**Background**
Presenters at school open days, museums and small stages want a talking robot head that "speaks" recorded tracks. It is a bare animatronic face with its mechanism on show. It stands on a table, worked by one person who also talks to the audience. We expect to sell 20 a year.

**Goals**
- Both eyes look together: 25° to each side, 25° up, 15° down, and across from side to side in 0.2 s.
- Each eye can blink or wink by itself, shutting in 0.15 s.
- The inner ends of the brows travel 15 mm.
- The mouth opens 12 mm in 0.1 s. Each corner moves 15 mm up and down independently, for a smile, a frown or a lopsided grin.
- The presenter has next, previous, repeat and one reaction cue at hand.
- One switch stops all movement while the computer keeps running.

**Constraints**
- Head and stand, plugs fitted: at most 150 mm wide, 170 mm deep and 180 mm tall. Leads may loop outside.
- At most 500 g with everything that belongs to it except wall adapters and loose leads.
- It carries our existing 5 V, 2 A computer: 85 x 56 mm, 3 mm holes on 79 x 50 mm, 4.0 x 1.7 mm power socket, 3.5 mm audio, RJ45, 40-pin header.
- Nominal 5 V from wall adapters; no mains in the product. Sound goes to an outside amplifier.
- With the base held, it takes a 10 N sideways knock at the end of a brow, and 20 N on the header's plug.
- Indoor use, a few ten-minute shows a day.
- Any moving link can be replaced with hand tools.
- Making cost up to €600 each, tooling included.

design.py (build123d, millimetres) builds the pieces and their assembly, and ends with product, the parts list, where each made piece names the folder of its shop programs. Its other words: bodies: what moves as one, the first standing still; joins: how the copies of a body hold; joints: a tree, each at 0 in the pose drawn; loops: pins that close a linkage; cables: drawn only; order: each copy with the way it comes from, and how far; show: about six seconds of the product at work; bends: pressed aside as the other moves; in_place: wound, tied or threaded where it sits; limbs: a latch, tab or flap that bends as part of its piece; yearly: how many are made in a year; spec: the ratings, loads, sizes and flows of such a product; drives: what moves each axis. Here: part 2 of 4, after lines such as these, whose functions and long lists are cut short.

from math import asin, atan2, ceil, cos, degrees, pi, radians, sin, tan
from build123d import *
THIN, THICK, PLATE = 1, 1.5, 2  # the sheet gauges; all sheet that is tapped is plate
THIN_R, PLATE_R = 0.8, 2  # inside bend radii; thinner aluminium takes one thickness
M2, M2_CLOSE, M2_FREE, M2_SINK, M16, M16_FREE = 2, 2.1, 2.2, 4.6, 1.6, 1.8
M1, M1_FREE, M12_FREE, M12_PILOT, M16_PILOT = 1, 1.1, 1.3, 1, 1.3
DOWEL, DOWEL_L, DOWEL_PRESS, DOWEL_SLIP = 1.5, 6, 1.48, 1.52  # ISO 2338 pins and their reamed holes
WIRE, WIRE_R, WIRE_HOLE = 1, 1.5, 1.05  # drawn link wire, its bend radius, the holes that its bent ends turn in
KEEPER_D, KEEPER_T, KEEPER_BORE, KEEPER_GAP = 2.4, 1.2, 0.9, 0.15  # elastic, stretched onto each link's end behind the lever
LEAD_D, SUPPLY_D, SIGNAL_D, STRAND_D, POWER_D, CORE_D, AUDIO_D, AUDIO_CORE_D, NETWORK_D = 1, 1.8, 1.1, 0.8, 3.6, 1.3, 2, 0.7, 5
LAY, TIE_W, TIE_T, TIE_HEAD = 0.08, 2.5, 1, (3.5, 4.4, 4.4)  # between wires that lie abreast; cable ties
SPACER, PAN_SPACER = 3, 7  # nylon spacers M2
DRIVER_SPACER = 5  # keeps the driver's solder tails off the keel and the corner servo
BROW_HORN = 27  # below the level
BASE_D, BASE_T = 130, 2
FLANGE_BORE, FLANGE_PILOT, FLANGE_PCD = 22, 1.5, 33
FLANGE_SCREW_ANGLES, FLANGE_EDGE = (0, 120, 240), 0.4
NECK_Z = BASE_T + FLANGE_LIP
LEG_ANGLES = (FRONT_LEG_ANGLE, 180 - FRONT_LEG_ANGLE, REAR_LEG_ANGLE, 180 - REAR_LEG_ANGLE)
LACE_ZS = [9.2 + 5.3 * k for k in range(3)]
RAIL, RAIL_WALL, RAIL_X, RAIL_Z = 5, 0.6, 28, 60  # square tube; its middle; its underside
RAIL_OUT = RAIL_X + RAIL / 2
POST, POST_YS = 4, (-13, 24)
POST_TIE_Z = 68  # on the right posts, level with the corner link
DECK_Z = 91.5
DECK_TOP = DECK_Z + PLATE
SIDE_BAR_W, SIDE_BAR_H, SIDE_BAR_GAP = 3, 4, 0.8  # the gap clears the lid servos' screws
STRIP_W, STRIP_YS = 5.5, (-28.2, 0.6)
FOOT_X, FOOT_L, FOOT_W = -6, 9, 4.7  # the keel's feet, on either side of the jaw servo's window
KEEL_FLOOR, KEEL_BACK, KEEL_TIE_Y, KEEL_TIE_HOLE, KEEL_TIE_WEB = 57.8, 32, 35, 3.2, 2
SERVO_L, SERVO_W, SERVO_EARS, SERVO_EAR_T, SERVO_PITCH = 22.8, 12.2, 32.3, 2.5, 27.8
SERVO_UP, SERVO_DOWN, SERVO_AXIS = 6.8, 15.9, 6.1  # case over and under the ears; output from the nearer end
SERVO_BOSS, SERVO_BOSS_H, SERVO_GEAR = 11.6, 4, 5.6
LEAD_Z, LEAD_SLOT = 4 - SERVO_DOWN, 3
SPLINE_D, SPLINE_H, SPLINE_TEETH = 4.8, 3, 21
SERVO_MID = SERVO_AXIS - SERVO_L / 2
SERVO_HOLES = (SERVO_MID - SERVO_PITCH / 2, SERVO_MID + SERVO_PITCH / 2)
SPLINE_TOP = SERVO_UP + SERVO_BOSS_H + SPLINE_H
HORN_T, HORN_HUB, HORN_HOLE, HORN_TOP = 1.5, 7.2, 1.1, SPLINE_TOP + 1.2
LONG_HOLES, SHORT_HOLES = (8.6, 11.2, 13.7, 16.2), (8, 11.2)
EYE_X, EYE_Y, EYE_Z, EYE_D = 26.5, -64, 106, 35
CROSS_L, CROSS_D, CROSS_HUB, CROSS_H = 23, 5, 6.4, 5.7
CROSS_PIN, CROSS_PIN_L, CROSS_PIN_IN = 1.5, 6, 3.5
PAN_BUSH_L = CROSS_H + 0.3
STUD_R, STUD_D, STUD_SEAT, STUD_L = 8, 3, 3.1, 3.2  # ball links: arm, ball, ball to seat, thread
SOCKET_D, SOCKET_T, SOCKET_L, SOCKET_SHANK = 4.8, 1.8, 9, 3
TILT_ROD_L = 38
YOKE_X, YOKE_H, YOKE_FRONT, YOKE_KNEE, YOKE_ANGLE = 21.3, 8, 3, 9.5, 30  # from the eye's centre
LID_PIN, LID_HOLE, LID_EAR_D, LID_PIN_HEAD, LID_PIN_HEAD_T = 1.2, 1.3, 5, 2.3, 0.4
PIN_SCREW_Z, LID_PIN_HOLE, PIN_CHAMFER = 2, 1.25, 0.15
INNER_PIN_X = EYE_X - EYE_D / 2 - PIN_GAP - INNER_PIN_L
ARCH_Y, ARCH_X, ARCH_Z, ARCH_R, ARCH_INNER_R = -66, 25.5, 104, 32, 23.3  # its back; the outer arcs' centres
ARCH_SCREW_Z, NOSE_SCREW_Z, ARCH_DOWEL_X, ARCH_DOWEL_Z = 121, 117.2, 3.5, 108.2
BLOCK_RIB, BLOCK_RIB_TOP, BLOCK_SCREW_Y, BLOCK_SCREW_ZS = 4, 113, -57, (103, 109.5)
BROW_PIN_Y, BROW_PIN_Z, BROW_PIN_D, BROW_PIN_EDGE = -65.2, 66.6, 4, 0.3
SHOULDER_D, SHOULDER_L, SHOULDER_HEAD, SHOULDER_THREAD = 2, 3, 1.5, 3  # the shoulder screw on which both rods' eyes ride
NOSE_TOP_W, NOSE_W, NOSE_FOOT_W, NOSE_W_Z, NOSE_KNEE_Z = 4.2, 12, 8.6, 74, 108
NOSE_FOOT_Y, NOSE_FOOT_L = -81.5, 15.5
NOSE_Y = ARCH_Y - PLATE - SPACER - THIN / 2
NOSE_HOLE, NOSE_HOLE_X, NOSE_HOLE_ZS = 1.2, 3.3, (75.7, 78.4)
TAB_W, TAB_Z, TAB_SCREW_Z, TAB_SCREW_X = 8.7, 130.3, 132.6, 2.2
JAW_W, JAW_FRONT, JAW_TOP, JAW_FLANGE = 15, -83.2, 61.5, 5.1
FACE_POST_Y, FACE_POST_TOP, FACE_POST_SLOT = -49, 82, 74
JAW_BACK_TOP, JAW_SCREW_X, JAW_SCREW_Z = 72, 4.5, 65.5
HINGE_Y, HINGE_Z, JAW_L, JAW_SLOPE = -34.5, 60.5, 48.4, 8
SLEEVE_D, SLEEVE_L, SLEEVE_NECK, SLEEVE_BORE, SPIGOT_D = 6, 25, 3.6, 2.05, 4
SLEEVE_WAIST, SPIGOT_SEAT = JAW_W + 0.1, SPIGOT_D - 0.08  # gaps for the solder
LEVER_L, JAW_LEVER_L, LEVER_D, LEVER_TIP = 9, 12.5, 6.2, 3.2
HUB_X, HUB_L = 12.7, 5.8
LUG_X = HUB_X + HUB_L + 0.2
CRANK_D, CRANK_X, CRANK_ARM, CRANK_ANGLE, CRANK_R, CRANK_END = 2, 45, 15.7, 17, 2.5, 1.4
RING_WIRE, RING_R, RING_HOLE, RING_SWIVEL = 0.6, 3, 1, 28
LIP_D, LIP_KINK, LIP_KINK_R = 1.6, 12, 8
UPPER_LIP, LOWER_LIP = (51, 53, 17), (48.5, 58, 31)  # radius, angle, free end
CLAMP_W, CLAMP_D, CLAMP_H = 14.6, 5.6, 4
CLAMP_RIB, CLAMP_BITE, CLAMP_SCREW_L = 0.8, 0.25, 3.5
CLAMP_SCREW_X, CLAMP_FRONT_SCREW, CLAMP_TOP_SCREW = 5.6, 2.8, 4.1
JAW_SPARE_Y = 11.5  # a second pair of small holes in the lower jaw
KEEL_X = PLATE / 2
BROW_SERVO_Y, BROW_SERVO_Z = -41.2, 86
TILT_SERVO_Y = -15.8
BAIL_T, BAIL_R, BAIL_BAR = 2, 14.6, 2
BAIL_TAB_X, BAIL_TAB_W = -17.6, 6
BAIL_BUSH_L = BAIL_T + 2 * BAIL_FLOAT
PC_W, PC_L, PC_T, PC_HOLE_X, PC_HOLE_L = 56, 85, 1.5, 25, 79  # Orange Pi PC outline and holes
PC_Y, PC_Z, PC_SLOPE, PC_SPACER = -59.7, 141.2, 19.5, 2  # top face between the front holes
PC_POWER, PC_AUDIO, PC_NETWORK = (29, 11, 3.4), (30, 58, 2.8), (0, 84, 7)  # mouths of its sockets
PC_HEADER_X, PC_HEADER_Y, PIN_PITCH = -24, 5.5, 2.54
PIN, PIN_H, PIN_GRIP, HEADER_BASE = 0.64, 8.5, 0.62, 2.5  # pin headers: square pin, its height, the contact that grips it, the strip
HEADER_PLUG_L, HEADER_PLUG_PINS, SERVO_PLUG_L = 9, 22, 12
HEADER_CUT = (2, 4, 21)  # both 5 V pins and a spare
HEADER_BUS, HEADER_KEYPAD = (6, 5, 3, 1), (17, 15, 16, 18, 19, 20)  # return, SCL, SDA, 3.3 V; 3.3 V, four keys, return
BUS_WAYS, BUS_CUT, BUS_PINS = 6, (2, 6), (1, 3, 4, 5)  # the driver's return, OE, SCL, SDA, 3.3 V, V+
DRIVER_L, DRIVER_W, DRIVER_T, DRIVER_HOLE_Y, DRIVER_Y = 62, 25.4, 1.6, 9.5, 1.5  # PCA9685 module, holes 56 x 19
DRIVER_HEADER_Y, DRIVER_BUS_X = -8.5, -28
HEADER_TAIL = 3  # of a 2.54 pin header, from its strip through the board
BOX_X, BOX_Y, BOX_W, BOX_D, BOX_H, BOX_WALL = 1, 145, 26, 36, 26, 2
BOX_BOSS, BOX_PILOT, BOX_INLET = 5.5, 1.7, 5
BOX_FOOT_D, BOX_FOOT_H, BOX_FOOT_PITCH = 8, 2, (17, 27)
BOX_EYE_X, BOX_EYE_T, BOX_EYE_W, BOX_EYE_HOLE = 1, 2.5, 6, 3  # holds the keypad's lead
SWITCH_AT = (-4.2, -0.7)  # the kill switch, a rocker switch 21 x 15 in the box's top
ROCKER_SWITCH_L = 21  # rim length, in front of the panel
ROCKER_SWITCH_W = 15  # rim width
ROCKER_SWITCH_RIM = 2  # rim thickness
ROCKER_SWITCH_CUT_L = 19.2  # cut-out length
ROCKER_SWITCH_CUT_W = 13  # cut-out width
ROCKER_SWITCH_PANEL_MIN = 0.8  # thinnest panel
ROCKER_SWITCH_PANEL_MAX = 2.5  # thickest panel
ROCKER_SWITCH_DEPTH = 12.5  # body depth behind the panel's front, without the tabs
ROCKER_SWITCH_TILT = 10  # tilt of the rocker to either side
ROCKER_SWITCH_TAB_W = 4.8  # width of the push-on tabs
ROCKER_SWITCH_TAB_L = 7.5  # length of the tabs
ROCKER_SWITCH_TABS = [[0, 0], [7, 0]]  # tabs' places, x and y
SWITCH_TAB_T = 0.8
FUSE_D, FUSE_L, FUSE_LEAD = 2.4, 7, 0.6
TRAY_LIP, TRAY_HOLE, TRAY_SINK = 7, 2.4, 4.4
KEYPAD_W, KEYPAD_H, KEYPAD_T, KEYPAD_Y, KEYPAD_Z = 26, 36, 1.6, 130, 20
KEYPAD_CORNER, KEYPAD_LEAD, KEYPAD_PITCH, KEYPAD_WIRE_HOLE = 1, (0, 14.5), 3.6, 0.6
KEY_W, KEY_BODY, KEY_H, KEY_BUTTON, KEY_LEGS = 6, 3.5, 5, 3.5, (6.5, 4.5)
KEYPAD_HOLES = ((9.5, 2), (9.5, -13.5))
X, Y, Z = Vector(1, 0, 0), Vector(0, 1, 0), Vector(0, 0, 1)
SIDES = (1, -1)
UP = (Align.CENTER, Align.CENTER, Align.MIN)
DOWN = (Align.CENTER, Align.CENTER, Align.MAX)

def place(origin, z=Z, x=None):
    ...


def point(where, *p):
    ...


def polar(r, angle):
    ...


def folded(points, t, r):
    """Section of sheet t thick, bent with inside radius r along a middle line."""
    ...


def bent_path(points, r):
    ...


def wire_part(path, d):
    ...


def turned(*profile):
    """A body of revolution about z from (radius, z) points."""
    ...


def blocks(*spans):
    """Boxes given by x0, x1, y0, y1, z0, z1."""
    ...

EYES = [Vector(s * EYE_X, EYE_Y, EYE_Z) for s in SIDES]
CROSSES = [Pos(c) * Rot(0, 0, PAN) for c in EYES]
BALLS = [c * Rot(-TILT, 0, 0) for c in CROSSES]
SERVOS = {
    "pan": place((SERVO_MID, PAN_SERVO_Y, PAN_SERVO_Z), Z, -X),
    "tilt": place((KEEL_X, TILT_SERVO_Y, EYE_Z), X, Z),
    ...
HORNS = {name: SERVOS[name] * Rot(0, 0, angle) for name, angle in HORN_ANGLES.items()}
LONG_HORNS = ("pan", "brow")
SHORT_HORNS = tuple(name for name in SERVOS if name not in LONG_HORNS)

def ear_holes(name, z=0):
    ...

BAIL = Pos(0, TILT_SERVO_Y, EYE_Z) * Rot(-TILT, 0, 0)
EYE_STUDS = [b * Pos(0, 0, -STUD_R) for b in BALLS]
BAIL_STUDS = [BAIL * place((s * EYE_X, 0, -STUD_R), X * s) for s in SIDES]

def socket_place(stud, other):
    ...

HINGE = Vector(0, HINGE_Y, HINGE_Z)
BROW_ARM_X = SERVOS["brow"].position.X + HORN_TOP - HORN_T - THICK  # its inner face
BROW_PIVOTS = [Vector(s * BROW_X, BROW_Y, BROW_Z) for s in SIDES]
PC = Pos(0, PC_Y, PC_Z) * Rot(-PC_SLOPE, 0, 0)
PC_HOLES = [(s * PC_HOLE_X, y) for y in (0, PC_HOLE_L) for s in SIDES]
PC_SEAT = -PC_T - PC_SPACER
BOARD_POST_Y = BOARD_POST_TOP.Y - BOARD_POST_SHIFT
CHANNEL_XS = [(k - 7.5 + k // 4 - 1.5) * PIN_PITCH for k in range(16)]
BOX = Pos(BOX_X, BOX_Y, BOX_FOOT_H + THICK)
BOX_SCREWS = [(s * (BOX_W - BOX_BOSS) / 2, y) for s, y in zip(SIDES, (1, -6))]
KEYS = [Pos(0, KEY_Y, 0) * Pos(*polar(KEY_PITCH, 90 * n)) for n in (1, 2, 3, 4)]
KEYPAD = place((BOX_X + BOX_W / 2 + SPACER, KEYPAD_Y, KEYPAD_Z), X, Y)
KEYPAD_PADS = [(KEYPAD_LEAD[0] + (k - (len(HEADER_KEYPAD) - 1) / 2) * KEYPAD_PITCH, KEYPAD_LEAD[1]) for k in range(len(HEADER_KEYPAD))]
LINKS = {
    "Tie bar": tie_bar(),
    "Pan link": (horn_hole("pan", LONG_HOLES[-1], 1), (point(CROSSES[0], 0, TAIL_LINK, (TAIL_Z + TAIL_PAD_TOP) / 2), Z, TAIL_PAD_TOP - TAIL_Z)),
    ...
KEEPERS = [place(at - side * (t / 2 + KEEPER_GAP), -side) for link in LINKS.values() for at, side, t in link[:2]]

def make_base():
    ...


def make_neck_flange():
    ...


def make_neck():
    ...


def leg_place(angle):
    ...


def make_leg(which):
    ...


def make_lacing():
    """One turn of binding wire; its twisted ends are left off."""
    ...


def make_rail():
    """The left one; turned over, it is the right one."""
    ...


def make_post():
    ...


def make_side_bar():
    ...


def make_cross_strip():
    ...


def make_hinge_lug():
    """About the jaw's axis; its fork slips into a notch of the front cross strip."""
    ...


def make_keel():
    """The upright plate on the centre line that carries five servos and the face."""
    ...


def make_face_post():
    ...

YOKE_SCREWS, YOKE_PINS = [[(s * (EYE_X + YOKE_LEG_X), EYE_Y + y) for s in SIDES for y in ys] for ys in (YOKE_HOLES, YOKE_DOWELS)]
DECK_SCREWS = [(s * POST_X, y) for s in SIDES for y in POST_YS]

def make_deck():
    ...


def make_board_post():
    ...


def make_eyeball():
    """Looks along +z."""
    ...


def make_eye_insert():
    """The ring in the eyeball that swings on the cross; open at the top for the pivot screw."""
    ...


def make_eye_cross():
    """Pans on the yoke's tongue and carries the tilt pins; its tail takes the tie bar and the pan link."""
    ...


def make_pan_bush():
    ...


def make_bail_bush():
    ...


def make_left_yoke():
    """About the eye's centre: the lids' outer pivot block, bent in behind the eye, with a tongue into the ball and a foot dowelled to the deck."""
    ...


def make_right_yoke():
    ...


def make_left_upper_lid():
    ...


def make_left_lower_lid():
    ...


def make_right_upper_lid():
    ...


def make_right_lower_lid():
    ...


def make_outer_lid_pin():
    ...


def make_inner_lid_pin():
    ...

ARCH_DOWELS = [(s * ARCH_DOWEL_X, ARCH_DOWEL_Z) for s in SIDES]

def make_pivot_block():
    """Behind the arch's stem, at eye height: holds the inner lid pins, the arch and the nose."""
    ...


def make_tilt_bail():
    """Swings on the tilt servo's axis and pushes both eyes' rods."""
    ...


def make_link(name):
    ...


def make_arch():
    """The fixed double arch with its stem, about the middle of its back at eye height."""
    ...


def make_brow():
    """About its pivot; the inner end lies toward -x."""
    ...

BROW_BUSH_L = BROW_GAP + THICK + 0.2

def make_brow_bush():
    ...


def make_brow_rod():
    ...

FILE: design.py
def make_brow_arm():
    """Lies under the brow servo's horn, round its hub, and lengthens it."""
    knee, tip = polar(LONG_HOLES[-1], 180 + BROW_HORN), (BROW_PIN_Y - BROW_SERVO_Y, BROW_PIN_Z - BROW_SERVO_Z)
    with BuildPart() as arm:
        with BuildSketch(Plane.YZ):
            Circle(HORN_HUB / 2 + 1.7)
            for (a, ra), (b, rb) in ((((0, 0), 3.2), (knee, 2.4)), ((knee, 2.4), (tip, 1.8))):
                a, b = Vector(a), Vector(b)
                across = Z.cross(b - a).normalized()
                Polygon(a - across * ra, b - across * rb, b + across * rb, a + across * ra, align=None)
                with Locations(b):
                    Circle(rb)
            for hole, d in (((0, 0), HORN_HUB + 0.2), (knee, M1_FREE), (tip, M16_FREE)):
                with Locations(hole):
                    Circle(d / 2, mode=Mode.SUBTRACT)
        extrude(amount=THICK)
    return arm.part


BROW_PIN_L = BROW_ARM_X - SHOULDER_L / 2


def make_brow_pin():
    """A tapped sleeve between the brow arm and the shoulder screw."""
    with BuildPart() as pin:
        Cylinder(BROW_PIN_D / 2, BROW_PIN_L, align=UP)
        chamfer(pin.edges().filter_by(GeomType.CIRCLE), BROW_PIN_EDGE)
        Hole(M16 / 2)
    return pin.part


NOSE_SOLE = JAW_TOP + THIN / 2


def nose_point(x, z):
    """On the middle of the nose's slanting part, from its screw."""
    return Vector(x, (NOSE_FOOT_Y - NOSE_Y) * (NOSE_KNEE_Z - z) / (NOSE_KNEE_Z - NOSE_SOLE), z - NOSE_SCREW_Z)


def make_nose():
    """About its screw."""
    knee, heel = nose_point(0, NOSE_KNEE_Z), nose_point(0, NOSE_SOLE)
    half = [(NOSE_FOOT_W / 2, heel.Z - 1), (NOSE_FOOT_W / 2, heel.Z + 2.5), (NOSE_W / 2, NOSE_W_Z - NOSE_SCREW_Z), (NOSE_TOP_W / 2 + 0.3, knee.Z - 1), (NOSE_TOP_W / 2 + 0.3, knee.Z + 1), (NOSE_TOP_W / 2, 0)]
    with BuildPart() as nose:
        extrude(Plane.YZ * folded([(0, NOSE_TOP_W), (0, knee.Z), (heel.Y, heel.Z), (heel.Y + NOSE_FOOT_L, heel.Z)], THIN, THIN_R), NOSE_W, both=True)
        with BuildSketch(Plane.XZ):
            Polygon(*half, *[(-x, z) for x, z in half[::-1]], align=None)
            Circle(NOSE_TOP_W / 2)
            Circle(M16_FREE / 2, mode=Mode.SUBTRACT)
        extrude(amount=2 * NOSE_FOOT_L, both=True, mode=Mode.INTERSECT)
        with Locations(*[place(nose_point(s * NOSE_HOLE_X, z), X.cross(knee - heel)) for s in SIDES for z in NOSE_HOLE_ZS]):
            Cylinder(NOSE_HOLE / 2, 2 * THIN, mode=Mode.SUBTRACT)
    return nose.part


TAB = Pos(0, ARCH_Y, TAB_SCREW_Z)
TAB_SEAT = TAB.inverse() * PC * Pos(0, 0, PC_SEAT)


def make_board_tab():
    end = point(TAB_SEAT, 0, 3.5, -THIN / 2)
    corner = end.Z + (end.Y - THIN / 2) * tan(radians(PC_SLOPE))
    with BuildPart() as tab:
        extrude(Plane.YZ * folded([(THIN / 2, TAB_Z - TAB_SCREW_Z), (THIN / 2, corner), (end.Y, end.Z)], THIN, THIN), TAB_W / 2, both=True)
        with Locations(*[place((s * TAB_SCREW_X, THIN, 0), Y) for s in SIDES]):
            Hole(M16_FREE / 2, THIN)
        with Locations(TAB_SEAT):
            Hole(M2_FREE / 2, THIN)
    return tab.part


# ================================================================ mouth
CLAMP_SCREWS = [place((s * CLAMP_SCREW_X, -THIN, CLAMP_FRONT_SCREW), -Y) for s in SIDES] + [place((s * CLAMP_SCREW_X, CLAMP_TOP_SCREW, -THIN), -Z) for s in SIDES]


def make_upper_jaw():
    """About the inside of its front bend, upside down like its lip clamp."""
    back = FACE_POST_Y - JAW_FRONT - 1.5 * THIN
    with BuildPart() as jaw:
        extrude(Plane.YZ * folded([(-THIN / 2, JAW_FLANGE - THIN), (-THIN / 2, -THIN / 2), (back, -THIN / 2), (back, JAW_TOP - THIN - JAW_BACK_TOP)], THIN, THIN_R), JAW_W / 2, both=True)
        with Locations(*CLAMP_SCREWS):
            Hole(M12_FREE / 2, THIN + 0.5)
        with Locations(*[place((s * JAW_SCREW_X, back, JAW_TOP - THIN - JAW_SCREW_Z), Y) for s in SIDES]):
            Cylinder(M16_FREE / 2, THIN, mode=Mode.SUBTRACT)
    return jaw.part


def make_lower_jaw():
    """About the inside of its front bend."""
    with BuildPart() as jaw:
        extrude(Plane.YZ * folded([(-THIN / 2, JAW_FLANGE - THIN), (-THIN / 2, -THIN / 2), (JAW_L + 0.5, -THIN / 2)], THIN, THIN_R), JAW_W / 2, both=True)
        with Locations(*CLAMP_SCREWS, *[place((s * CLAMP_SCREW_X, JAW_SPARE_Y, -THIN), -Z) for s in SIDES]):
            Hole(M12_FREE / 2, THIN + 0.5)
    return jaw.part


def make_lip_clamp():
    """Its two ribs bite a lip into the jaw's front bend."""
    with BuildPart() as clamp:
        with BuildSketch(Plane.YZ):
            Polygon((LIP_D, 0), (CLAMP_D, 0), (CLAMP_D, CLAMP_H - 0.8), (2, CLAMP_H), (0, CLAMP_H), (0, LIP_D), (LIP_D, LIP_D), align=None)
        extrude(amount=CLAMP_W / 2, both=True)
        with Locations(*[(s * CLAMP_W / 4, LIP_D, 0) for s in SIDES]):
            Box(CLAMP_RIB, CLAMP_BITE, LIP_D, align=(Align.CENTER, Align.MAX, Align.MIN))
        for screw in CLAMP_SCREWS:
            with Locations(screw):
                Hole(M12_PILOT / 2, CLAMP_SCREW_L + 0.2)
    return clamp.part


def lip_path(radius, angle, end):
    with BuildLine() as path:
        middle = Line((-JAW_W / 2, 0), (JAW_W / 2, 0))
        kink = JernArc(middle @ 1, middle % 1, LIP_KINK_R, LIP_KINK)
        run = Line(kink @ 1, kink @ 1 + (kink % 1) * 4)
        bow = JernArc(run @ 1, run % 1, radius, angle)
        tip = Line(bow @ 1, bow @ 1 + (bow % 1) * end)
        mirror([kink, run, bow, tip], Plane.YZ)
    return path.wire()


def make_upper_lip():
    return wire_part(lip_path(*UPPER_LIP), LIP_D)


def make_lower_lip():
    return wire_part(lip_path(*LOWER_LIP), LIP_D)


def make_jaw_sleeve():
    """The jaw's plate lies in its waist, and the jaw lever on its spigot."""
    r, waist, end, seat = SLEEVE_D / 2, SLEEVE_WAIST / 2, SLEEVE_L / 2, SPIGOT_SEAT / 2
    return turned((SLEEVE_BORE / 2, -end), (r, -end), (r, -waist), (SLEEVE_NECK / 2, -waist), (SLEEVE_NECK / 2, waist), (r, waist), (r, end - THIN), (seat, end - THIN), (seat, end), (SLEEVE_BORE / 2, end))


HUB_SCREW_Z = (HUB_L - THIN) / 2


def make_crank_hub():
    seat = SPIGOT_SEAT / 2
    with BuildPart() as hub:
        with BuildSketch(Plane.XZ):
            Polygon((SLEEVE_BORE / 2, 0), (SLEEVE_D / 2, 0), (SLEEVE_D / 2, HUB_L - THIN), (seat, HUB_L - THIN), (seat, HUB_L), (SLEEVE_BORE / 2, HUB_L), align=None)
        revolve(axis=Axis.Z)
        with Locations(place((SLEEVE_D / 2, 0, HUB_SCREW_Z), X)):
            Hole(M2 / 2, SLEEVE_D / 2)  # set screw
    return hub.part


def make_lever(length=LEVER_L):
    with BuildPart() as lever:
        with BuildSketch():
            Circle(LEVER_D / 2)
            Polygon((0, -2), (length, -LEVER_TIP / 2), (length, LEVER_TIP / 2), (0, 2), align=None)
            Circle(SPIGOT_D / 2, mode=Mode.SUBTRACT)
            with Locations((length, 0)):
                Circle(LEVER_TIP / 2)
                Circle(WIRE_HOLE / 2, mode=Mode.SUBTRACT)
        extrude(amount=THIN / 2, both=True)
    return lever.part


def make_jaw_lever():
    return make_lever(JAW_LEVER_L)


def crank_path():
    return bent_path([(0.5, 0), (CRANK_X, 0), (CRANK_X, CRANK_ARM + CRANK_END)], CRANK_R)


def make_crank():
    with BuildPart() as crank:
        with BuildSketch(Plane(crank_path() @ 0, z_dir=X)):
            Circle(CRANK_D / 2)
        sweep(path=crank_path())
        with Locations((CRANK_X, CRANK_ARM)):
            Hole(RING_HOLE / 2)
    return crank.part


def make_lip_ring():
    with BuildPart() as ring:
        Torus(RING_R, RING_WIRE / 2)
    return ring.part


# ================================================================ supply box and keypad
BOX_INLETS = {"audio": (-2.5, 12), "computer": (4.5, 8), "servos": (5, 19.5)}  # cable holes in its front
BOX_FITTINGS = {name: (place((x, BOX_D / 2, z), Y, X), neck) for name, x, z, neck in (("servos", 5, 16.7, 5.8), ("computer", 5, 4.8, 4.8), ("audio", -6.5, 5.2, 6))}  # in its back: two adapter leads and the audio socket
ADAPTER_LEADS = {"servos": (5, SUPPLY_D), "computer": (POWER_D, CORE_D)}  # sheath and core; fixed in the box, so that no other adapter can be plugged in
SWITCH = place((*SWITCH_AT, BOX_H), Z, -Y)
BOX_EYE = place((BOX_EYE_X, KEYPAD_Y + KEYPAD_LEAD[0] - BOX_Y, KEYPAD_Z + KEYPAD_LEAD[1] - BOX.position.Z), X, Z)


def make_supply_box():
    with BuildPart() as box:
        with BuildSketch():
            RectangleRounded(BOX_W, BOX_D, 2)
        extrude(amount=BOX_H)
        fillet(box.edges().group_by(Axis.Z)[-1], 1.5)
        Box(BOX_W - 2 * BOX_WALL, BOX_D - 2 * BOX_WALL, BOX_H - BOX_WALL, align=UP, mode=Mode.SUBTRACT)
        with Locations(*BOX_SCREWS):
            Cylinder(BOX_BOSS / 2 - 0.2, 8, align=UP)
            Cylinder(BOX_PILOT / 2, 6, align=UP, mode=Mode.SUBTRACT)
        for y, z in KEYPAD_HOLES:
            with Locations(BOX.inverse() * KEYPAD * Pos(y, z, -SPACER)):
                Cylinder(BOX_BOSS / 2, 5, align=DOWN)
                Hole(BOX_PILOT / 2, 5)
        with Locations(*[place((x, -BOX_D / 2, z), -Y) for x, z in BOX_INLETS.values()]):
            Hole(BOX_INLET / 2, BOX_WALL)
        for where, neck in BOX_FITTINGS.values():
            with Locations(where):
                Hole(neck / 2 + 0.1, BOX_WALL)
        with Locations(SWITCH):
            Box(ROCKER_SWITCH_CUT_L + 0.2, ROCKER_SWITCH_CUT_W, BOX_WALL, align=DOWN, mode=Mode.SUBTRACT)
        with BuildSketch(Plane(BOX_EYE)):
            Circle(BOX_EYE_W / 2)
            Rectangle(BOX_EYE.position.Z - BOX_H + BOX_WALL, BOX_EYE_W, align=(Align.MAX, Align.CENTER))
            Circle(BOX_EYE_HOLE / 2, mode=Mode.SUBTRACT)
        extrude(amount=-BOX_EYE_T)
    return box.part


def make_tray():
    """The box's floor, with a lip at the front."""
    front = -BOX_D / 2 - THICK - THICK / 2
    with BuildPart() as tray:
        extrude(Plane.YZ * folded([(front, TRAY_LIP - THICK), (front, -THICK / 2), (BOX_D / 2, -THICK / 2)], THICK, THICK), BOX_W / 2, both=True)
        with Locations(*[place((x, y, -THICK), -Z) for x, y in BOX_SCREWS]):
            CounterSinkHole(TRAY_HOLE / 2, TRAY_SINK / 2, counter_sink_angle=90)
    return tray.part


def make_keypad():
    with BuildPart() as board:
        with BuildSketch():
            RectangleRounded(KEYPAD_W, KEYPAD_H, KEYPAD_CORNER)
            with Locations(*KEYPAD_HOLES):
                Circle(M2_FREE / 2, mode=Mode.SUBTRACT)
            with Locations(*KEYS), GridLocations(*KEY_LEGS, 2, 2):
                Circle(0.55, mode=Mode.SUBTRACT)
            with Locations(*KEYPAD_PADS):
                Circle(KEYPAD_WIRE_HOLE / 2, mode=Mode.SUBTRACT)
        extrude(amount=KEYPAD_T)
    return board.part


# ================================================================ bought parts
def make_servo_case():
    with BuildPart() as case:
        with Locations((SERVO_MID, 0, -SERVO_DOWN)):
            Box(SERVO_L, SERVO_W, SERVO_UP + SERVO_DOWN, align=UP)
        fillet(case.edges().filter_by(Axis.Z), 0.6)
        for z in (3.6, -10.2):  # seams between lid, middle and floor
            with BuildSketch(Plane.XY.offset(z)):
                with Locations((SERVO_MID, 0)):
                    Rectangle(SERVO_L + 1, SERVO_W + 1)
                    Rectangle(SERVO_L - 0.5, SERVO_W - 0.5, mode=Mode.SUBTRACT)
            extrude(amount=0.25, mode=Mode.SUBTRACT)
        with BuildSketch():
            with Locations((SERVO_MID, 0)):
                RectangleRounded(SERVO_EARS, SERVO_W, 1)
            with Locations(*[(x, 0) for x in SERVO_HOLES]):
                Circle(M2_FREE / 2, mode=Mode.SUBTRACT)
        extrude(amount=SERVO_EAR_T)
        with BuildSketch(Plane.XY.offset(SERVO_UP)):
            Circle(SERVO_BOSS / 2)
            with Locations((-SERVO_BOSS / 2 - 0.8, 0)):
                Circle(SERVO_GEAR / 2)
        extrude(amount=SERVO_BOSS_H)
        with Locations((0, 0, SERVO_UP + SERVO_BOSS_H)):
            Hole(SPLINE_D / 2 + 0.05, 2)
        with Locations((SERVO_AXIS, 0, LEAD_Z)):
            Box(LEAD_SLOT, 3.9, 1.7, mode=Mode.SUBTRACT)  # where the lead comes out
    return case.part


def make_servo_output():
    with BuildPart() as output:
        with Locations((0, 0, SPLINE_TOP)):
            Cylinder(SPLINE_D / 2, SPLINE_H + 2, align=DOWN)
            Hole(M2 / 2, 4)
            with PolarLocations(SPLINE_D / 2, SPLINE_TEETH):
                Box(0.5, 0.3, SPLINE_H - 0.4, align=DOWN, mode=Mode.SUBTRACT)
    return output.part


def make_horn(holes):
    low = SPLINE_TOP - SPLINE_H + 0.5
    with BuildPart() as horn:
        with Locations((0, 0, HORN_TOP)):
            Cylinder(HORN_HUB / 2, HORN_TOP - low, align=DOWN)
        with BuildSketch(Plane.XY.offset(HORN_TOP)):
            Polygon((0, -2.7), (holes[-1], -1.6), (holes[-1], 1.6), (0, 2.7), align=None)
            with Locations((holes[-1], 0)):
                Circle(1.6)
            with Locations(*[(r, 0) for r in holes]):
                Circle(HORN_HOLE / 2, mode=Mode.SUBTRACT)
        extrude(amount=-HORN_T)
        with BuildSketch(Plane.XY.offset(low)):
            Circle(SPLINE_D / 2 + 0.02)
            with PolarLocations(SPLINE_D / 2, SPLINE_TEETH):
                Rectangle(0.4, 0.24, mode=Mode.SUBTRACT)
        extrude(amount=SPLINE_TOP - low, mode=Mode.SUBTRACT)
        Hole(M2_FREE / 2)
    return horn.part


def make_ball_stud():
    with BuildPart() as stud:
        Sphere(STUD_D / 2)
        Cylinder(0.6, STUD_SEAT, align=DOWN)
        with BuildSketch(Plane.XY.offset(-STUD_SEAT)):
            RegularPolygon(1.25, 6, major_radius=False)
        extrude(amount=0.7)
        with Locations((0, 0, -STUD_SEAT)):
            Cylinder(M16 / 2, STUD_L, align=DOWN)
    return stud.part


def make_ball_socket():
    with BuildPart() as socket:
        Cylinder(SOCKET_D / 2, SOCKET_T)
        with BuildSketch():
            Polygon((1.8, 0), (SOCKET_L, 0), (SOCKET_L, SOCKET_SHANK / 2), (4.5, SOCKET_SHANK / 2), (1.8, SOCKET_T / 2 - 0.1), align=None)
        revolve(axis=Axis.X)
        Sphere(STUD_D / 2 + 0.03, mode=Mode.SUBTRACT)
        with Locations(place((SOCKET_L, 0, 0), X)):
            Hole(M16 / 2, 4.7)
    return socket.part


def make_rod(d, length):
    with BuildPart() as rod:
        Cylinder(d / 2, length, align=DOWN)
    return rod.part


def make_screw(d, length, head, high, slotted=False):
    with BuildPart() as screw:
        Cylinder(head / 2, high, align=UP)
        fillet(screw.edges().group_by(Axis.Z)[-1], 0.5 * high)
        with Locations((0, 0, high)):
            Box(head if slotted else 0.55 * head, 0.22 * d, 0.9 * high, mode=Mode.SUBTRACT)
            if not slotted:
                Box(0.22 * d, 0.55 * head, 0.9 * high, mode=Mode.SUBTRACT)
        Cylinder(d / 2, length, align=DOWN)
    return screw.part


def make_pan_screw(d, length):
    return make_screw(d, length, 2 * d, 0.8 * d)


def make_cap_screw(length):
    with BuildPart() as screw:
        Cylinder(1.9, M2, align=UP)
        with BuildSketch(Plane.XY.offset(M2)):
            RegularPolygon(0.75, 6, major_radius=False)
        extrude(amount=-1, mode=Mode.SUBTRACT)
        Cylinder(M2 / 2, length, align=DOWN)
    return screw.part


def make_countersunk_screw(d, length, head):
    with BuildPart() as screw:
        Cone(d / 2, head / 2, (head - d) / 2, align=DOWN)
        Cylinder(d / 2, length, align=DOWN)
        with BuildSketch():
            RegularPolygon(0.32 * d, 6, major_radius=False)
        extrude(amount=-0.4 * d, mode=Mode.SUBTRACT)
    return screw.part


def make_shoulder_screw():
    with BuildPart() as screw:
        with Locations((0, 0, SHOULDER_L)):
            add(make_screw(SHOULDER_D, SHOULDER_L, BROW_PIN_D, SHOULDER_HEAD, True))
        Cylinder(M16 / 2, SHOULDER_THREAD, align=DOWN)
    return screw.part


def make_set_screw():
    with BuildPart() as screw:
        Cylinder(M2 / 2, 2, align=DOWN)
        chamfer(screw.edges().group_by(Axis.Z)[0], 0.25)
        with BuildSketch():
            RegularPolygon(0.45, 6, major_radius=False)
        extrude(amount=-0.8, mode=Mode.SUBTRACT)
    return screw.part


def make_nut(d, flats, high):
    with BuildPart() as nut:
        with BuildSketch():
            RegularPolygon(flats / 2, 6, major_radius=False)
            Circle(d / 2, mode=Mode.SUBTRACT)
        extrude(amount=high)
    return nut.part


def make_spacer(bore, d, length):
    return turned((bore / 2, 0), (d / 2, 0), (d / 2, length), (bore / 2, length))


def make_pin(d, length):
    with BuildPart() as pin:
        Cylinder(d / 2, length, align=UP)
        chamfer(pin.edges().filter_by(GeomType.CIRCLE), PIN_CHAMFER)
    return pin.part


def make_cross_pin():
    """Grooved over its inner half, where the ridges stand to 1.6; drawn plain."""
    return make_pin(CROSS_PIN, CROSS_PIN_L)


def make_box_foot():
    with BuildPart() as foot:
        Cone(0.42 * BOX_FOOT_D, BOX_FOOT_D / 2, BOX_FOOT_H, align=DOWN)
    return foot.part


HEADER_PINS = {n: (PC_HEADER_X + SIDES[(n - 1) % 2] * PIN_PITCH / 2, PC_HEADER_Y + (n - 1) // 2 * PIN_PITCH) for n in range(1, 41)}
PC_BUTTON = place((15.5, 3.5, 3), -Y, X)  # the face of the key at its front edge


def make_computer_board():
    with BuildPart() as board:
        with BuildSketch():
            with Locations((0, PC_HOLE_L / 2)):
                RectangleRounded(PC_W, PC_L, 2)
            with Locations(*PC_HOLES):
                Circle(1.5, mode=Mode.SUBTRACT)
        extrude(amount=-PC_T)
    return board.part


def make_computer_plastics():
    """Header strip, camera socket, button, power and audio sockets, processor and memory."""
    (px, py, pz), (ax, ay, az) = PC_POWER, PC_AUDIO
    with BuildPart() as parts:
        with Locations((PC_HEADER_X, PC_HEADER_Y + 9.5 * PIN_PITCH)):
            Box(2 * PIN_PITCH, 20 * PIN_PITCH, HEADER_BASE, align=UP)
        with Locations(*HEADER_PINS.values()):
            Box(PIN, PIN, HEADER_BASE, align=UP, mode=Mode.SUBTRACT)
        add(blocks((-3, 13, -2.5, 2.5, 0, 2), (12.5, 18.5, 3.5, 6.5, 0, KEY_W), (17, px, py - 3.8, py + 3.8, 0, 6.4), (16, ax - 2, ay - 3.2, ay + 3.2, 0, 5.2),
                   (-8, 6, 30, 44, 0, 1.3), (-14, -1, 11, 20, 0, 1.1), (1, 14, 11, 20, 0, 1.1), (6, 19, 8, 17, -PC_T - 1.1, -PC_T), (-15, -8, 22, 29, -PC_T - 1.1, -PC_T),
                   (-2, 12.5, -3, 5, -PC_T - 1.8, -PC_T), (20, 25, 19, 24, -PC_T - 1, -PC_T), (18, 24, 47, 52, -PC_T - 1, -PC_T)))
        with Locations(PC_BUTTON):
            Cylinder(1.6, 2, align=UP)
            with GridLocations(4.4, 4.4, 2, 2):
                Cylinder(0.45, 0.5, align=UP)
        with Locations(*[(25.5, y, -PC_T) for y in (15.5, 17.5, 34, 36, 38)], *[(x, 7, -PC_T) for x in (-14, -11, -8)]):
            Box(2, 1.2, 1, align=DOWN)  # small capacitors
        with Locations(place(PC_AUDIO, X)):
            Cylinder(2.6, 2, align=DOWN)
            Hole(1.75, 13.6)
        with Locations(place(PC_POWER, X)):
            Hole(2, 9.5)
    return parts.part


def make_computer_metalwork():
    """Header pins, the key's face plate, the shells of the USB, HDMI and network sockets, and the solder tails."""
    nx, ny, nz = PC_NETWORK
    with BuildPart() as parts:
        for n, at in HEADER_PINS.items():
            with Locations(at):
                Box(PIN, PIN, HEADER_BASE if n in HEADER_CUT else PIN_H, align=UP)
        with BuildSketch(Plane(PC_BUTTON)):
            Rectangle(KEY_W, KEY_W)
            Circle(1.7, mode=Mode.SUBTRACT)
            with GridLocations(4.4, 4.4, 2, 2):
                Circle(0.45, mode=Mode.SUBTRACT)
        extrude(amount=0.2)
        with Locations(*[(x, y, -PC_T) for x, y in [*HEADER_PINS.values()] + [(x, y) for x in range(-6, 22, 3) for y in (68, 72)] + [(25, y) for y in (9, 13, 31, 42, 56, 60)]]):
            Cone(0.3, 0.8, 2.2, align=DOWN)
        add(blocks((nx - 8, nx + 8, ny - 21, ny, 0, 13.5), (9, 22, 66.5, ny, 0, 15), (-19.5, -12.5, 65, ny, 0, 14)))
        add(blocks((nx - 6, nx + 6, ny - 15, ny, nz - 4.2, nz + 4.2), (10, 21, 74, ny, 1.5, 6.5), (10, 21, 74, ny, 9, 14), (-18.5, -13.5, 74, ny, 1, 13)), mode=Mode.SUBTRACT)
        for plane, w, h, deep in ((Plane((-11, -3.6, 0), x_dir=X, z_dir=-Y), 7.8, 2.9, 5.6), (Plane((29, 36.5, 0), x_dir=Y, z_dir=X), 15, 5.6, 11)):
            for wall, mode, reach in ((0, Mode.ADD, deep), (0.4, Mode.SUBTRACT, deep - 1)):
                half = [(w / 2 - 0.3 * h - wall / 2, wall), (w / 2 - wall, 0.35 * h + wall / 2), (w / 2 - wall, h - wall)]
                with BuildSketch(plane):
                    Polygon(*half, *[(-x, y) for x, y in half[::-1]], align=None)
                extrude(amount=-reach, mode=mode)
    return parts.part


def make_power_plug():
    """Barrel plug 4.0 x 1.7 with a ribbed grip and a slotted strain relief."""
    ribs = [p for k in range(5) for p in ((3.5 + 0.13 * k, 6 + 1.2 * k), (3.8 + 0.1 * k, 6.3 + 1.2 * k), (3.8 + 0.1 * k, 6.9 + 1.2 * k))]
    with BuildPart() as plug:
        with BuildSketch(Plane.XZ):
            Polygon((0, -9), (2, -9), (2, 0.8), (2.8, 0.8), (3.2, 1.5), (3.3, 5.5), *ribs, (4.2, 13), (3.5, 14.5), (3.1, 20), (2.5, 31), (2.7, 31), (2.7, 33), (0, 33), align=None)
        revolve(axis=Axis.Z)
        for k in range(5):
            with Locations((0, 0, 20.5 + 2.3 * k)), PolarLocations(1.7, 2, 90 * k + 40):
                Box(2, 7, 1.1, align=(Align.MIN, Align.CENTER, Align.CENTER), mode=Mode.SUBTRACT)
    return plug.part


def make_audio_plug():
    """3.5 mm stereo plug with four ribbed grip pads and a collar at its lead."""
    relief = [p for k in range(4) for p in ((3 - 0.15 * k, 24.3 + 2 * k), (1.8, 24.3 + 2 * k), (1.8, 25.1 + 2 * k), (2.95 - 0.15 * k, 25.1 + 2 * k))]
    with BuildPart() as plug:
        with BuildSketch(Plane.XZ):
            Polygon((0, -13.5), (1.2, -13), (1.75, -11), (1.75, 0), (2.9, 0), (3.8, 1.5), (4.2, 7), (4.2, 19), (3.3, 23), *relief, (2.5, 32), (3, 32), (3, 34), (0, 34), align=None)
        revolve(axis=Axis.Z)
        for angle in range(20, 360, 90):
            pad = Plane(Rot(0, 0, angle) * place((4.6, 0, 13), X, Z))
            with BuildSketch(pad):
                RectangleRounded(11.5, 3, 1)
            extrude(amount=-1)
            with Locations(pad), GridLocations(1, 0, 9, 1):
                Box(0.4, 2.2, 0.2, align=DOWN, mode=Mode.SUBTRACT)
    return plug.part


def make_network_plug():
    with BuildPart() as plug:
        Box(11.7, 8, 15, align=DOWN)
        with BuildSketch():
            RectangleRounded(13, 10, 2)
        extrude(amount=9, taper=10)
    return plug.part


def make_header_plug():
    """On the computer's face, over pins 1 to 22."""
    rows = HEADER_PLUG_PINS // 2
    with BuildPart() as plug:
        with Locations((PC_HEADER_X, PC_HEADER_Y + (rows - 1) * PIN_PITCH / 2)):
            Box(2 * PIN_PITCH, rows * PIN_PITCH, HEADER_PLUG_L, align=UP)
        with Locations(*[at for n, at in HEADER_PINS.items() if n <= HEADER_PLUG_PINS and n not in HEADER_CUT]):
            Box(PIN_GRIP, PIN_GRIP, PIN_H - HEADER_BASE + 0.5, align=UP, mode=Mode.SUBTRACT)
    return plug.part

def make_driver_board():
    """Its parts stand on z = 0."""
    with BuildPart() as board:
        with BuildSketch():
            RectangleRounded(DRIVER_L, DRIVER_W, 3)
            with GridLocations(2 * RAIL_X, 2 * DRIVER_HOLE_Y, 2, 2):
                Circle(1.25, mode=Mode.SUBTRACT)
        extrude(amount=-DRIVER_T)
    return board.part


DRIVER_TERMINALS = [(s * 1.75 + 2, DRIVER_W / 2, 3) for s in SIDES]


def make_driver_terminal():
    with BuildPart() as block:
        with Locations((2, DRIVER_W / 2, 0)):
            Box(7.6, 7, 8.5, align=(Align.CENTER, Align.MAX, Align.MIN))
        for x, y, z in DRIVER_TERMINALS:
            with Locations(place((x, y, z), Y)):
                Hole(1.1, 4)
            with Locations((x, y - 3.5, 8.5)):
                Hole(1.3, 2)
    return block.part


def pin_row(ways, numbers):
    return [(0, ((ways + 1) / 2 - n) * PIN_PITCH) for n in numbers]


def pins_left(ways, cut):
    return pin_row(ways, [n for n in range(1, ways + 1) if n not in cut])


def make_driver_parts():
    """Sixteen three-pin headers and the six-pin bus header with their solder tails, the PWM chip and the 1000 uF capacitor."""
    with BuildPart() as parts:
        for ways, cut, places in ((3, (), [(x, DRIVER_HEADER_Y) for x in CHANNEL_XS]), (BUS_WAYS, BUS_CUT, [(DRIVER_BUS_X, 0)])):
            with Locations(*places):
                Box(PIN_PITCH, ways * PIN_PITCH, HEADER_BASE, align=UP)
                with Locations(*pins_left(ways, cut)):
                    Box(PIN, PIN, PIN_H, align=UP)
                with Locations(*[(x, y, -DRIVER_T) for x, y in pins_left(ways, ())]):
                    Cone(0.3, 0.8, HEADER_TAIL - DRIVER_T, align=DOWN)
        with Locations((0, 1)):
            Box(9.7, 4.4, 1.1, align=UP)
        with Locations((-13, 7)):
            Cylinder(4, 11.5, align=UP)
    return parts.part


def make_crimp_plug(ways, stopped=()):
    with BuildPart() as plug:
        Box(2.5, ways * PIN_PITCH + 0.2, SERVO_PLUG_L, align=UP)
        with Locations(*pins_left(ways, stopped)):
            Box(PIN_GRIP, PIN_GRIP, PIN_H - HEADER_BASE + 0.5, align=UP, mode=Mode.SUBTRACT)
    return plug.part


AUDIO_TAGS = [(-2, 0, -16), (0, 2.2, -16), (2, 0, -16)]  # left, screen, right
SWITCH_TAGS = [point(SWITCH, x, y, -ROCKER_SWITCH_DEPTH - 0.8 * ROCKER_SWITCH_TAB_L) for x, y in ROCKER_SWITCH_TABS]  # from the fuse; to the driver


def adapter_core(name, s, back):
    """A place in the box on an adapter lead's upper core (1, return) or lower core (-1, plus), so far in from the box's back."""
    return BOX_FITTINGS[name][0].position + Z * s * (ADAPTER_LEADS[name][1] / 2 + 0.05) - Y * back


def make_audio_socket():
    with BuildPart() as socket:
        add(turned((0, -13), (4, -13), (4, -BOX_WALL), (3, -BOX_WALL), (3, 2.5), (1.8, 2.5), (1.8, -12), (0, -12)))
        with Locations(*AUDIO_TAGS):
            Box(1.5, 0.4, 3, align=UP)
    return socket.part


def make_rocker_switch_housing():
    with BuildPart() as housing:
        with Locations((0, 0, ROCKER_SWITCH_RIM / 2)):
            Box(ROCKER_SWITCH_L, ROCKER_SWITCH_W, ROCKER_SWITCH_RIM)
        fillet(housing.edges().filter_by(Axis.Z), 1)
        chamfer(housing.faces().sort_by(Axis.Z)[-1].edges(), 0.5)
        with Locations((0, 0, -ROCKER_SWITCH_DEPTH / 2)):
            Box(ROCKER_SWITCH_CUT_L - 0.3, ROCKER_SWITCH_CUT_W - 0.3, ROCKER_SWITCH_DEPTH)
        with BuildSketch(Plane.XZ):  # snap wedges at both ends; their slopes take every panel thickness
            end = ROCKER_SWITCH_CUT_L / 2 - 0.2
            Polygon((end, -ROCKER_SWITCH_PANEL_MIN), (end + 0.75, -ROCKER_SWITCH_PANEL_MAX - 0.4), (end, -ROCKER_SWITCH_DEPTH * 0.65), align=None)
            mirror(about=Plane.YZ)
        extrude(amount=ROCKER_SWITCH_CUT_W * 0.22, both=True)
        with Locations((0, 0, -2.5 - ROCKER_SWITCH_L / 10)):  # well for the rocker
            Box(ROCKER_SWITCH_CUT_L - 2.3, ROCKER_SWITCH_CUT_W - 1.7, ROCKER_SWITCH_L, align=(Align.CENTER, Align.CENTER, Align.MIN), mode=Mode.SUBTRACT)
        with Locations(Location((0, 0, ROCKER_SWITCH_RIM / 2), (90, 0, 0))):
            Cylinder(0.65, ROCKER_SWITCH_CUT_W - 0.8, mode=Mode.SUBTRACT)  # the rocker's pivots snap in here
        with Locations(*[(x, y, -ROCKER_SWITCH_DEPTH - ROCKER_SWITCH_TAB_L / 2) for x, y in ROCKER_SWITCH_TABS]):
            Box(0.8, ROCKER_SWITCH_TAB_W, ROCKER_SWITCH_TAB_L)
        with Locations(*[Location((x, y, -ROCKER_SWITCH_DEPTH - ROCKER_SWITCH_TAB_L * 0.6), (0, 90, 0)) for x, y in ROCKER_SWITCH_TABS]):
            Cylinder(ROCKER_SWITCH_TAB_W / 7, 2, mode=Mode.SUBTRACT)
    return housing.part


def make_rocker_switch_rocker():
    r, slope = ROCKER_SWITCH_CUT_L / 2 - 1.3, tan(radians(ROCKER_SWITCH_TILT))
    top = ROCKER_SWITCH_RIM / 2 + 0.3  # height of the V's bottom above the pivot
    with BuildPart() as level:
        with BuildSketch(Plane.XZ):
            Circle(r)
            Polygon((0, top), (r, top + r * slope), (r, -2), (-r, -2), (-r, top + r * slope), align=None, mode=Mode.INTERSECT)
        extrude(amount=ROCKER_SWITCH_CUT_W / 2 - 1, both=True)
        with Locations(Location((0, 0, 0), (90, 0, 0))):
            Cylinder(0.6, ROCKER_SWITCH_CUT_W - 0.9)
        with BuildSketch(Plane(Location((0.55 * r, 0, top + 0.55 * r * slope), (0, -ROCKER_SWITCH_TILT, 0)))):
            Rectangle(r * 0.4, 0.6)  # I: on
        extrude(amount=-0.2, mode=Mode.SUBTRACT)
        with BuildSketch(Plane(Location((-0.55 * r, 0, top + 0.55 * r * slope), (0, ROCKER_SWITCH_TILT, 0)))):
            Circle(r * 0.2)  # O: off
            Circle(r * 0.2 - 0.5, mode=Mode.SUBTRACT)
        extrude(amount=-0.2, mode=Mode.SUBTRACT)
    with BuildPart() as rocker:
        with Locations(Location((0, 0, ROCKER_SWITCH_RIM / 2), (0, -ROCKER_SWITCH_TILT, 0))):
            add(level.part)
    return rocker.part


FUSE = adapter_core("servos", -1, 13.5)  # its rear end, in line with the adapter lead's plus core


def make_fuse():
    """One lead meets the adapter lead's plus core, the other is bent down to the switch's tag."""
    tag = SWITCH_TAGS[0] - Y * (SWITCH_TAB_T + FUSE_LEAD) / 2 + Z * 3.5 - FUSE
    with BuildPart() as fuse:
        add(wire_part(bent_path([(0, 3.5, 0), (0, -FUSE_L - 2, 0), (0, tag.Y, tag.Z), tag], 1), FUSE_LEAD))
        with Locations(place((0, 0, 0), Y)):
            Cylinder(FUSE_D / 2, FUSE_L, align=DOWN)
    return fuse.part


def make_key():
    with BuildPart() as key:
        Box(KEY_W, KEY_W, KEY_BODY, align=UP)
        with Locations((0, 0, KEY_BODY)):
            Hole(KEY_BUTTON / 2 + 0.05, 1.3)
            with GridLocations(4.6, 4.6, 2, 2):
                Cylinder(0.4, 0.2, align=UP)
        with Locations((0, 0, 1.3)), GridLocations(*KEY_LEGS, 2, 2):
            Box(0.6, 0.7, 4.4, align=DOWN)
    return key.part


def make_key_button():
    with BuildPart() as button:
        with Locations((0, 0, KEY_H)):
            Cylinder(KEY_BUTTON / 2, KEY_H - KEY_BODY + 1, align=DOWN)
        chamfer(button.edges().group_by(Axis.Z)[-1], 0.15)
    return button.part


def make_cable_tie(d, pitch):
    """Drawn tight round one lead, or round two that lie pitch apart; its head lies toward +x."""
    with BuildPart() as tie:
        with BuildSketch():
            for grow, mode in ((2 * TIE_T, Mode.ADD), (0, Mode.SUBTRACT)):
                SlotOverall(d + pitch + grow, d + grow, mode=mode) if pitch else Circle((d + grow) / 2, mode=mode)
        extrude(amount=TIE_W)
        with Locations(((d + pitch) / 2 + 0.3, 0, 0)):
            Box(*TIE_HEAD, align=(Align.MIN, Align.CENTER, Align.MIN))
    return tie.part


def make_frame_tie(long, wide):
    """Drawn tight round a piece of the frame and the leads on it; it starts at x = 0, and its head lies toward +x."""
    with BuildPart() as tie:
        with BuildSketch():
            with Locations((long / 2, 0)):
                RectangleRounded(long + 2 * TIE_T, wide + 2 * TIE_T, TIE_T)
                Rectangle(long, wide, mode=Mode.SUBTRACT)
        extrude(amount=TIE_W)
        with Locations((long + 0.3, 0, 0)):
            Box(*TIE_HEAD, align=(Align.MIN, Align.CENTER, Align.MIN))
    return tie.part


def strand_radius(d, count):
    """Of the ring on which so many twisted wires lie."""
    return (d + LAY) / 2 / sin(pi / count)


TIES = {name: BOX * place((x, BOX_WALL - BOX_D / 2, z), Y, head) for (name, (x, z)), head in zip(BOX_INLETS.items(), (-X, -Z, X))}  # inside each hole, against pull
ADAPTER_TIES = {name: BOX * place(BOX_FITTINGS[name][0].position - Y * BOX_WALL, -Y, head) for name, head in (("servos", -X), ("computer", X))}  # the same at the back
KEYPAD_LEAD_D, SUPPLY_PITCH = 2 * strand_radius(STRAND_D, len(HEADER_KEYPAD)) + STRAND_D, 2
POST_TIES = [place((POST - RAIL_OUT, y, POST_TIE_Z), Z, -X) for y in POST_YS]
POST_TIE_LOADS = (3 * (LEAD_D + LAY), 2 * (LEAD_D + LAY) + KEYPAD_LEAD_D)  # three servo leads; two and the keypad's
KEEL_TIE_GRIP = KEEL_TIE_WEB + 0.6  # from the keel's edge to the strap in its hole
SWITCH_PIVOT = BOX * SWITCH * Pos(0, 0, ROCKER_SWITCH_RIM / 2)
SWITCHED_ON = SWITCH_PIVOT * Rot(0, 2 * ROCKER_SWITCH_TILT, 0) * Pos(0, 0, -ROCKER_SWITCH_RIM / 2)
LOOSE_PLUG = place((-24, 188, 5), -Y, X)  # the network lead's far end


if __name__ == "__main__":
    servo_case, servo_output, long_horn, short_horn = make_servo_case(), make_servo_output(), make_horn(LONG_HOLES), make_horn(SHORT_HOLES)
    rail, post, side_bar, strip, lug, board_post = make_rail(), make_post(), make_side_bar(), make_cross_strip(), make_hinge_lug(), make_board_post()
    rear_leg, lacing, lever, hub, crank, ring, clamp = make_leg("rear"), make_lacing(), make_lever(), make_crank_hub(), make_crank(), make_lip_ring(), make_lip_clamp()
    eyeball, insert, cross, pan_bush, outer_pin, cross_pin = make_eyeball(), make_eye_insert(), make_eye_cross(), make_pan_bush(), make_outer_lid_pin(), make_cross_pin()
    stud, socket, tilt_rod = make_ball_stud(), make_ball_socket(), make_rod(M16, TILT_ROD_L)
    brow, brow_bush, brow_rod, tab = make_brow(), make_brow_bush(), make_brow_rod(), make_board_tab()
    m2 = {length: make_pan_screw(M2, length) for length in (4, 5, 6, 8, 12)}
    m16 = {length: make_pan_screw(M16, length) for length in (3, 4, 5, 14)}
    clamp_screw, pin_screw, brow_screw = make_screw(1.2, CLAMP_SCREW_L, 1.8, 0.7, True), make_screw(M16, 2, 2.5, 0.9, True), make_screw(M2, 6, 4, 1.3, True)
    sunk_screw, tray_screw, keypad_screw, set_screw = make_countersunk_screw(M2, 5, 4.48), make_countersunk_screw(2.2, 6.5, 4.4), make_screw(2.2, 9.5, 4.2, 1.8), make_set_screw()
    m1_nut, m16_nut, m2_nut = make_nut(M1, 2.5, 0.8), make_nut(M16, 3.2, 1.3), make_nut(M2, 4, 1.6)
    cap_screw, pan_spacer, driver_spacer, box_foot = make_cap_screw(8), make_spacer(2.2, 4, PAN_SPACER), make_spacer(2.2, 4, DRIVER_SPACER), make_box_foot()
    dowel, inner_pin, keeper = make_pin(DOWEL, DOWEL_L), make_inner_lid_pin(), make_spacer(KEEPER_BORE, KEEPER_D, KEEPER_T)
    spacer, board_spacer, servo_plug, network_plug = make_spacer(2.2, 4, SPACER), make_spacer(3.2, 6, PC_SPACER), make_crimp_plug(3), make_network_plug()
    key, key_button = make_key(), make_key_button()
    arch_front, hubs = ARCH_Y - PLATE, [place(HINGE + X * s * HUB_X, X * s, -Z) for s in SIDES]
    sockets = [socket_place(a, b) for a, b in zip(EYE_STUDS + BAIL_STUDS, BAIL_STUDS + EYE_STUDS)]
    assembly = Compound(children=[
        make_base(),  # Base-1
        Pos(0, 0, BASE_T) * make_neck_flange(),  # Neck flange-1
        *[Pos(*polar(FLANGE_PCD / 2, a), 0.06) * Rot(180, 0, 0) * sunk_screw for a in FLANGE_SCREW_ANGLES],  # Base screw
        Pos(0, 0, NECK_Z) * make_neck(),  # Neck-1
        leg_place(LEG_ANGLES[0]) * make_leg("left"),  # Left front leg-1
        leg_place(LEG_ANGLES[1]) * make_leg("right"),  # Right front leg-1
        *[leg_place(a) * rear_leg for a in LEG_ANGLES[2:]],  # Rear leg
        *[Rot(0, 0, a) * Pos(0, 0, z) * lacing for a in LEG_ANGLES for z in LACE_ZS],  # Lacing
        *[Pos(s * RAIL_X, 0, RAIL_Z + RAIL / 2) * Rot(0, turn, 0) * rail for s, turn in zip(SIDES, (0, 180))],  # Rail
        *[Pos(x, y, RAIL_Z + RAIL) * post for x, y in DECK_SCREWS],  # Post
        *[Pos(s * (RAIL_OUT + SIDE_BAR_W / 2), sum(POST_YS) / 2, DECK_Z - SIDE_BAR_GAP - SIDE_BAR_H / 2) * side_bar for s in SIDES],  # Side bar
        *[Pos(0, y, RAIL_Z) * strip for y in STRIP_YS],  # Cross strip
        *[Pos(HINGE + X * s * (LUG_X + THICK / 2)) * lug for s in SIDES],  # Hinge lug
        make_keel(),  # Keel-1
        Pos(0, FACE_POST_Y, JAW_TOP) * make_face_post(),  # Face post-1
        *[place((FOOT_X, y, RAIL_Z), -Z) * m2[4] for y in STRIP_YS],  # Keel screw
        Pos(0, 0, DECK_Z) * make_deck(),  # Deck-1
        *[Pos(x, y, DECK_TOP - 0.06) * sunk_screw for x, y in DECK_SCREWS],  # Deck screw
        *[Pos(s * PC_HOLE_X, BOARD_POST_Y, DECK_TOP) * board_post for s in SIDES],  # Board post
        *[place((s * PC_HOLE_X, BOARD_POST_Y, DECK_Z), -Z) * m2[5] for s in SIDES],  # Post screw
        *[where * servo_case for where in SERVOS.values()],  # Servo case
        *[where * servo_output for where in HORNS.values()],  # Servo output
        *[HORNS[name] * long_horn for name in LONG_HORNS],  # Long horn
        *[HORNS[name] * short_horn for name in SHORT_HORNS],  # Short horn
        *[HORNS[name] * Pos(0, 0, HORN_TOP) * m2[4] for name in SERVOS if name != "tilt"],  # Horn screw
        HORNS["tilt"] * Pos(0, 0, HORN_TOP + BAIL_T) * m2[6],  # Tilt horn screw-1
        *[h * m2[5] for name in ("tilt", "left lid", "right lid", "jaw") for h in ear_holes(name, SERVO_EAR_T)],  # Servo screw
        *[h * Rot(180, 0, 0) * m2[5] for h in ear_holes("brow")],  # Servo screw
        *[h * cap_screw for name in ("left corner", "right corner") for h in ear_holes(name, SERVO_EAR_T)],  # Corner servo screw
        *[h * m2[12] for h in ear_holes("pan", SERVO_EAR_T)],  # Pan servo screw
        *[h * spacer for name in ("left corner", "right corner") for h in ear_holes(name, -SPACER)],  # Servo spacer
        *[h * pan_spacer for h in ear_holes("pan", -PAN_SPACER)],  # Pan spacer
        Pos(EYES[0]) * make_left_yoke(),  # Left yoke-1
        Pos(EYES[1]) * make_right_yoke(),  # Right yoke-1
        *[Pos(x, y, DECK_TOP + PLATE) * m2[4] for x, y in YOKE_SCREWS],  # Yoke screw
        *[Pos(x, y, DECK_Z) * dowel for x, y in YOKE_PINS],  # Yoke dowel
        *[Pos(c) * Pos(0, 0, -CROSS_H / 2) * pan_bush for c in EYES],  # Pan bush
        *[Pos(c) * Pos(0, 0, PAN_BUSH_L - CROSS_H / 2) * m2[8] for c in EYES],  # Pan pivot screw
        *[c * cross for c in CROSSES],  # Eye cross
        *[c * place(X * s * (CROSS_L / 2 - CROSS_PIN_IN), X * s) * cross_pin for c in CROSSES for s in SIDES],  # Cross pin
        *[b * insert for b in BALLS],  # Eye insert
        *[b * Rot(90, 0, 0) * eyeball for b in BALLS],  # Eyeball
        *[where * stud for where in EYE_STUDS + BAIL_STUDS],  # Ball stud
        *[where * socket for where in sockets],  # Ball socket
        *[place((a.position + b.position) / 2, a.position - b.position) * Pos(0, 0, TILT_ROD_L / 2) * tilt_rod for a, b in zip(EYE_STUDS, BAIL_STUDS)],  # Tilt rod
        BAIL * make_tilt_bail(),  # Tilt bail-1
        HORNS["tilt"] * Pos(SHORT_HOLES[1], 0, HORN_TOP + BAIL_T) * make_screw(M1, 5, 2, 0.7, True),  # Bail screw-1
        HORNS["tilt"] * Pos(SHORT_HOLES[1], 0, HORN_TOP - HORN_T) * Rot(180, 0, 0) * m1_nut,  # Horn nut-1
        place((BAIL_TAB_X, TILT_SERVO_Y, EYE_Z), -X) * make_bail_bush(),  # Bail bush-1
        place((BAIL_TAB_X - BAIL_BUSH_L, TILT_SERVO_Y, EYE_Z), -X) * m2[5],  # Bail pivot screw-1
        Pos(EYES[0]) * make_left_upper_lid(),  # Left upper lid-1
        Pos(EYES[0]) * make_left_lower_lid(),  # Left lower lid-1
        Pos(EYES[1]) * make_right_upper_lid(),  # Right upper lid-1
        Pos(EYES[1]) * make_right_lower_lid(),  # Right lower lid-1
        *[place(c + X * s * (YOKE_X + PLATE), X * s) * outer_pin for s, c in zip(SIDES, EYES)],  # Outer lid pin
        *[place(c + Vector(s * (YOKE_X + PLATE + LID_PIN_HEAD_T), 0, k * PIN_SCREW_Z), X * s) * pin_screw for s, c in zip(SIDES, EYES) for k in SIDES],  # Pin screw
        *[place((s * INNER_PIN_X, EYE_Y, EYE_Z), X * s) * inner_pin for s in SIDES],  # Inner lid pin
        Pos(0, ARCH_Y, EYE_Z) * make_pivot_block(),  # Pivot block-1
        *[place((-KEEL_X, BLOCK_SCREW_Y, z), -X) * m2[6] for z in BLOCK_SCREW_ZS],  # Block screw
        Pos(LINKS["Tie bar"][0][0]) * make_link("Tie bar"),  # Tie bar-1
        Pos(LINKS["Pan link"][0][0]) * make_link("Pan link"),  # Pan link-1
        Pos(LINKS["Left upper lid link"][0][0]) * make_link("Left upper lid link"),  # Left upper lid link-1
        Pos(LINKS["Left lower lid link"][0][0]) * make_link("Left lower lid link"),  # Left lower lid link-1
        Pos(LINKS["Right upper lid link"][0][0]) * make_link("Right upper lid link"),  # Right upper lid link-1
        Pos(LINKS["Right lower lid link"][0][0]) * make_link("Right lower lid link"),  # Right lower lid link-1
        Pos(LINKS["Jaw link"][0][0]) * make_link("Jaw link"),  # Jaw link-1
        Pos(LINKS["Left corner link"][0][0]) * make_link("Left corner link"),  # Left corner link-1
        Pos(LINKS["Right corner link"][0][0]) * make_link("Right corner link"),  # Right corner link-1
        *[where * keeper for where in KEEPERS],  # Keeper
        Pos(0, ARCH_Y, EYE_Z) * make_arch(),  # Arch-1
        *[place((x, arch_front, z), Y) * dowel for x, z in ARCH_DOWELS],  # Arch dowel
        place((0, arch_front, ARCH_SCREW_Z), -Y) * m16[5],  # Arch screw-1
        *[Pos(p) * Rot(0, 0, turn) * brow for p, turn in zip(BROW_PIVOTS, (0, 180))],  # Brow
        *[place((p.X, arch_front, p.Z), -Y) * brow_bush for p in BROW_PIVOTS],  # Brow bush
        *[place((p.X, arch_front - BROW_BUSH_L, p.Z), -Y) * Rot(0, 0, 35) * brow_screw for p in BROW_PIVOTS],  # Brow screw
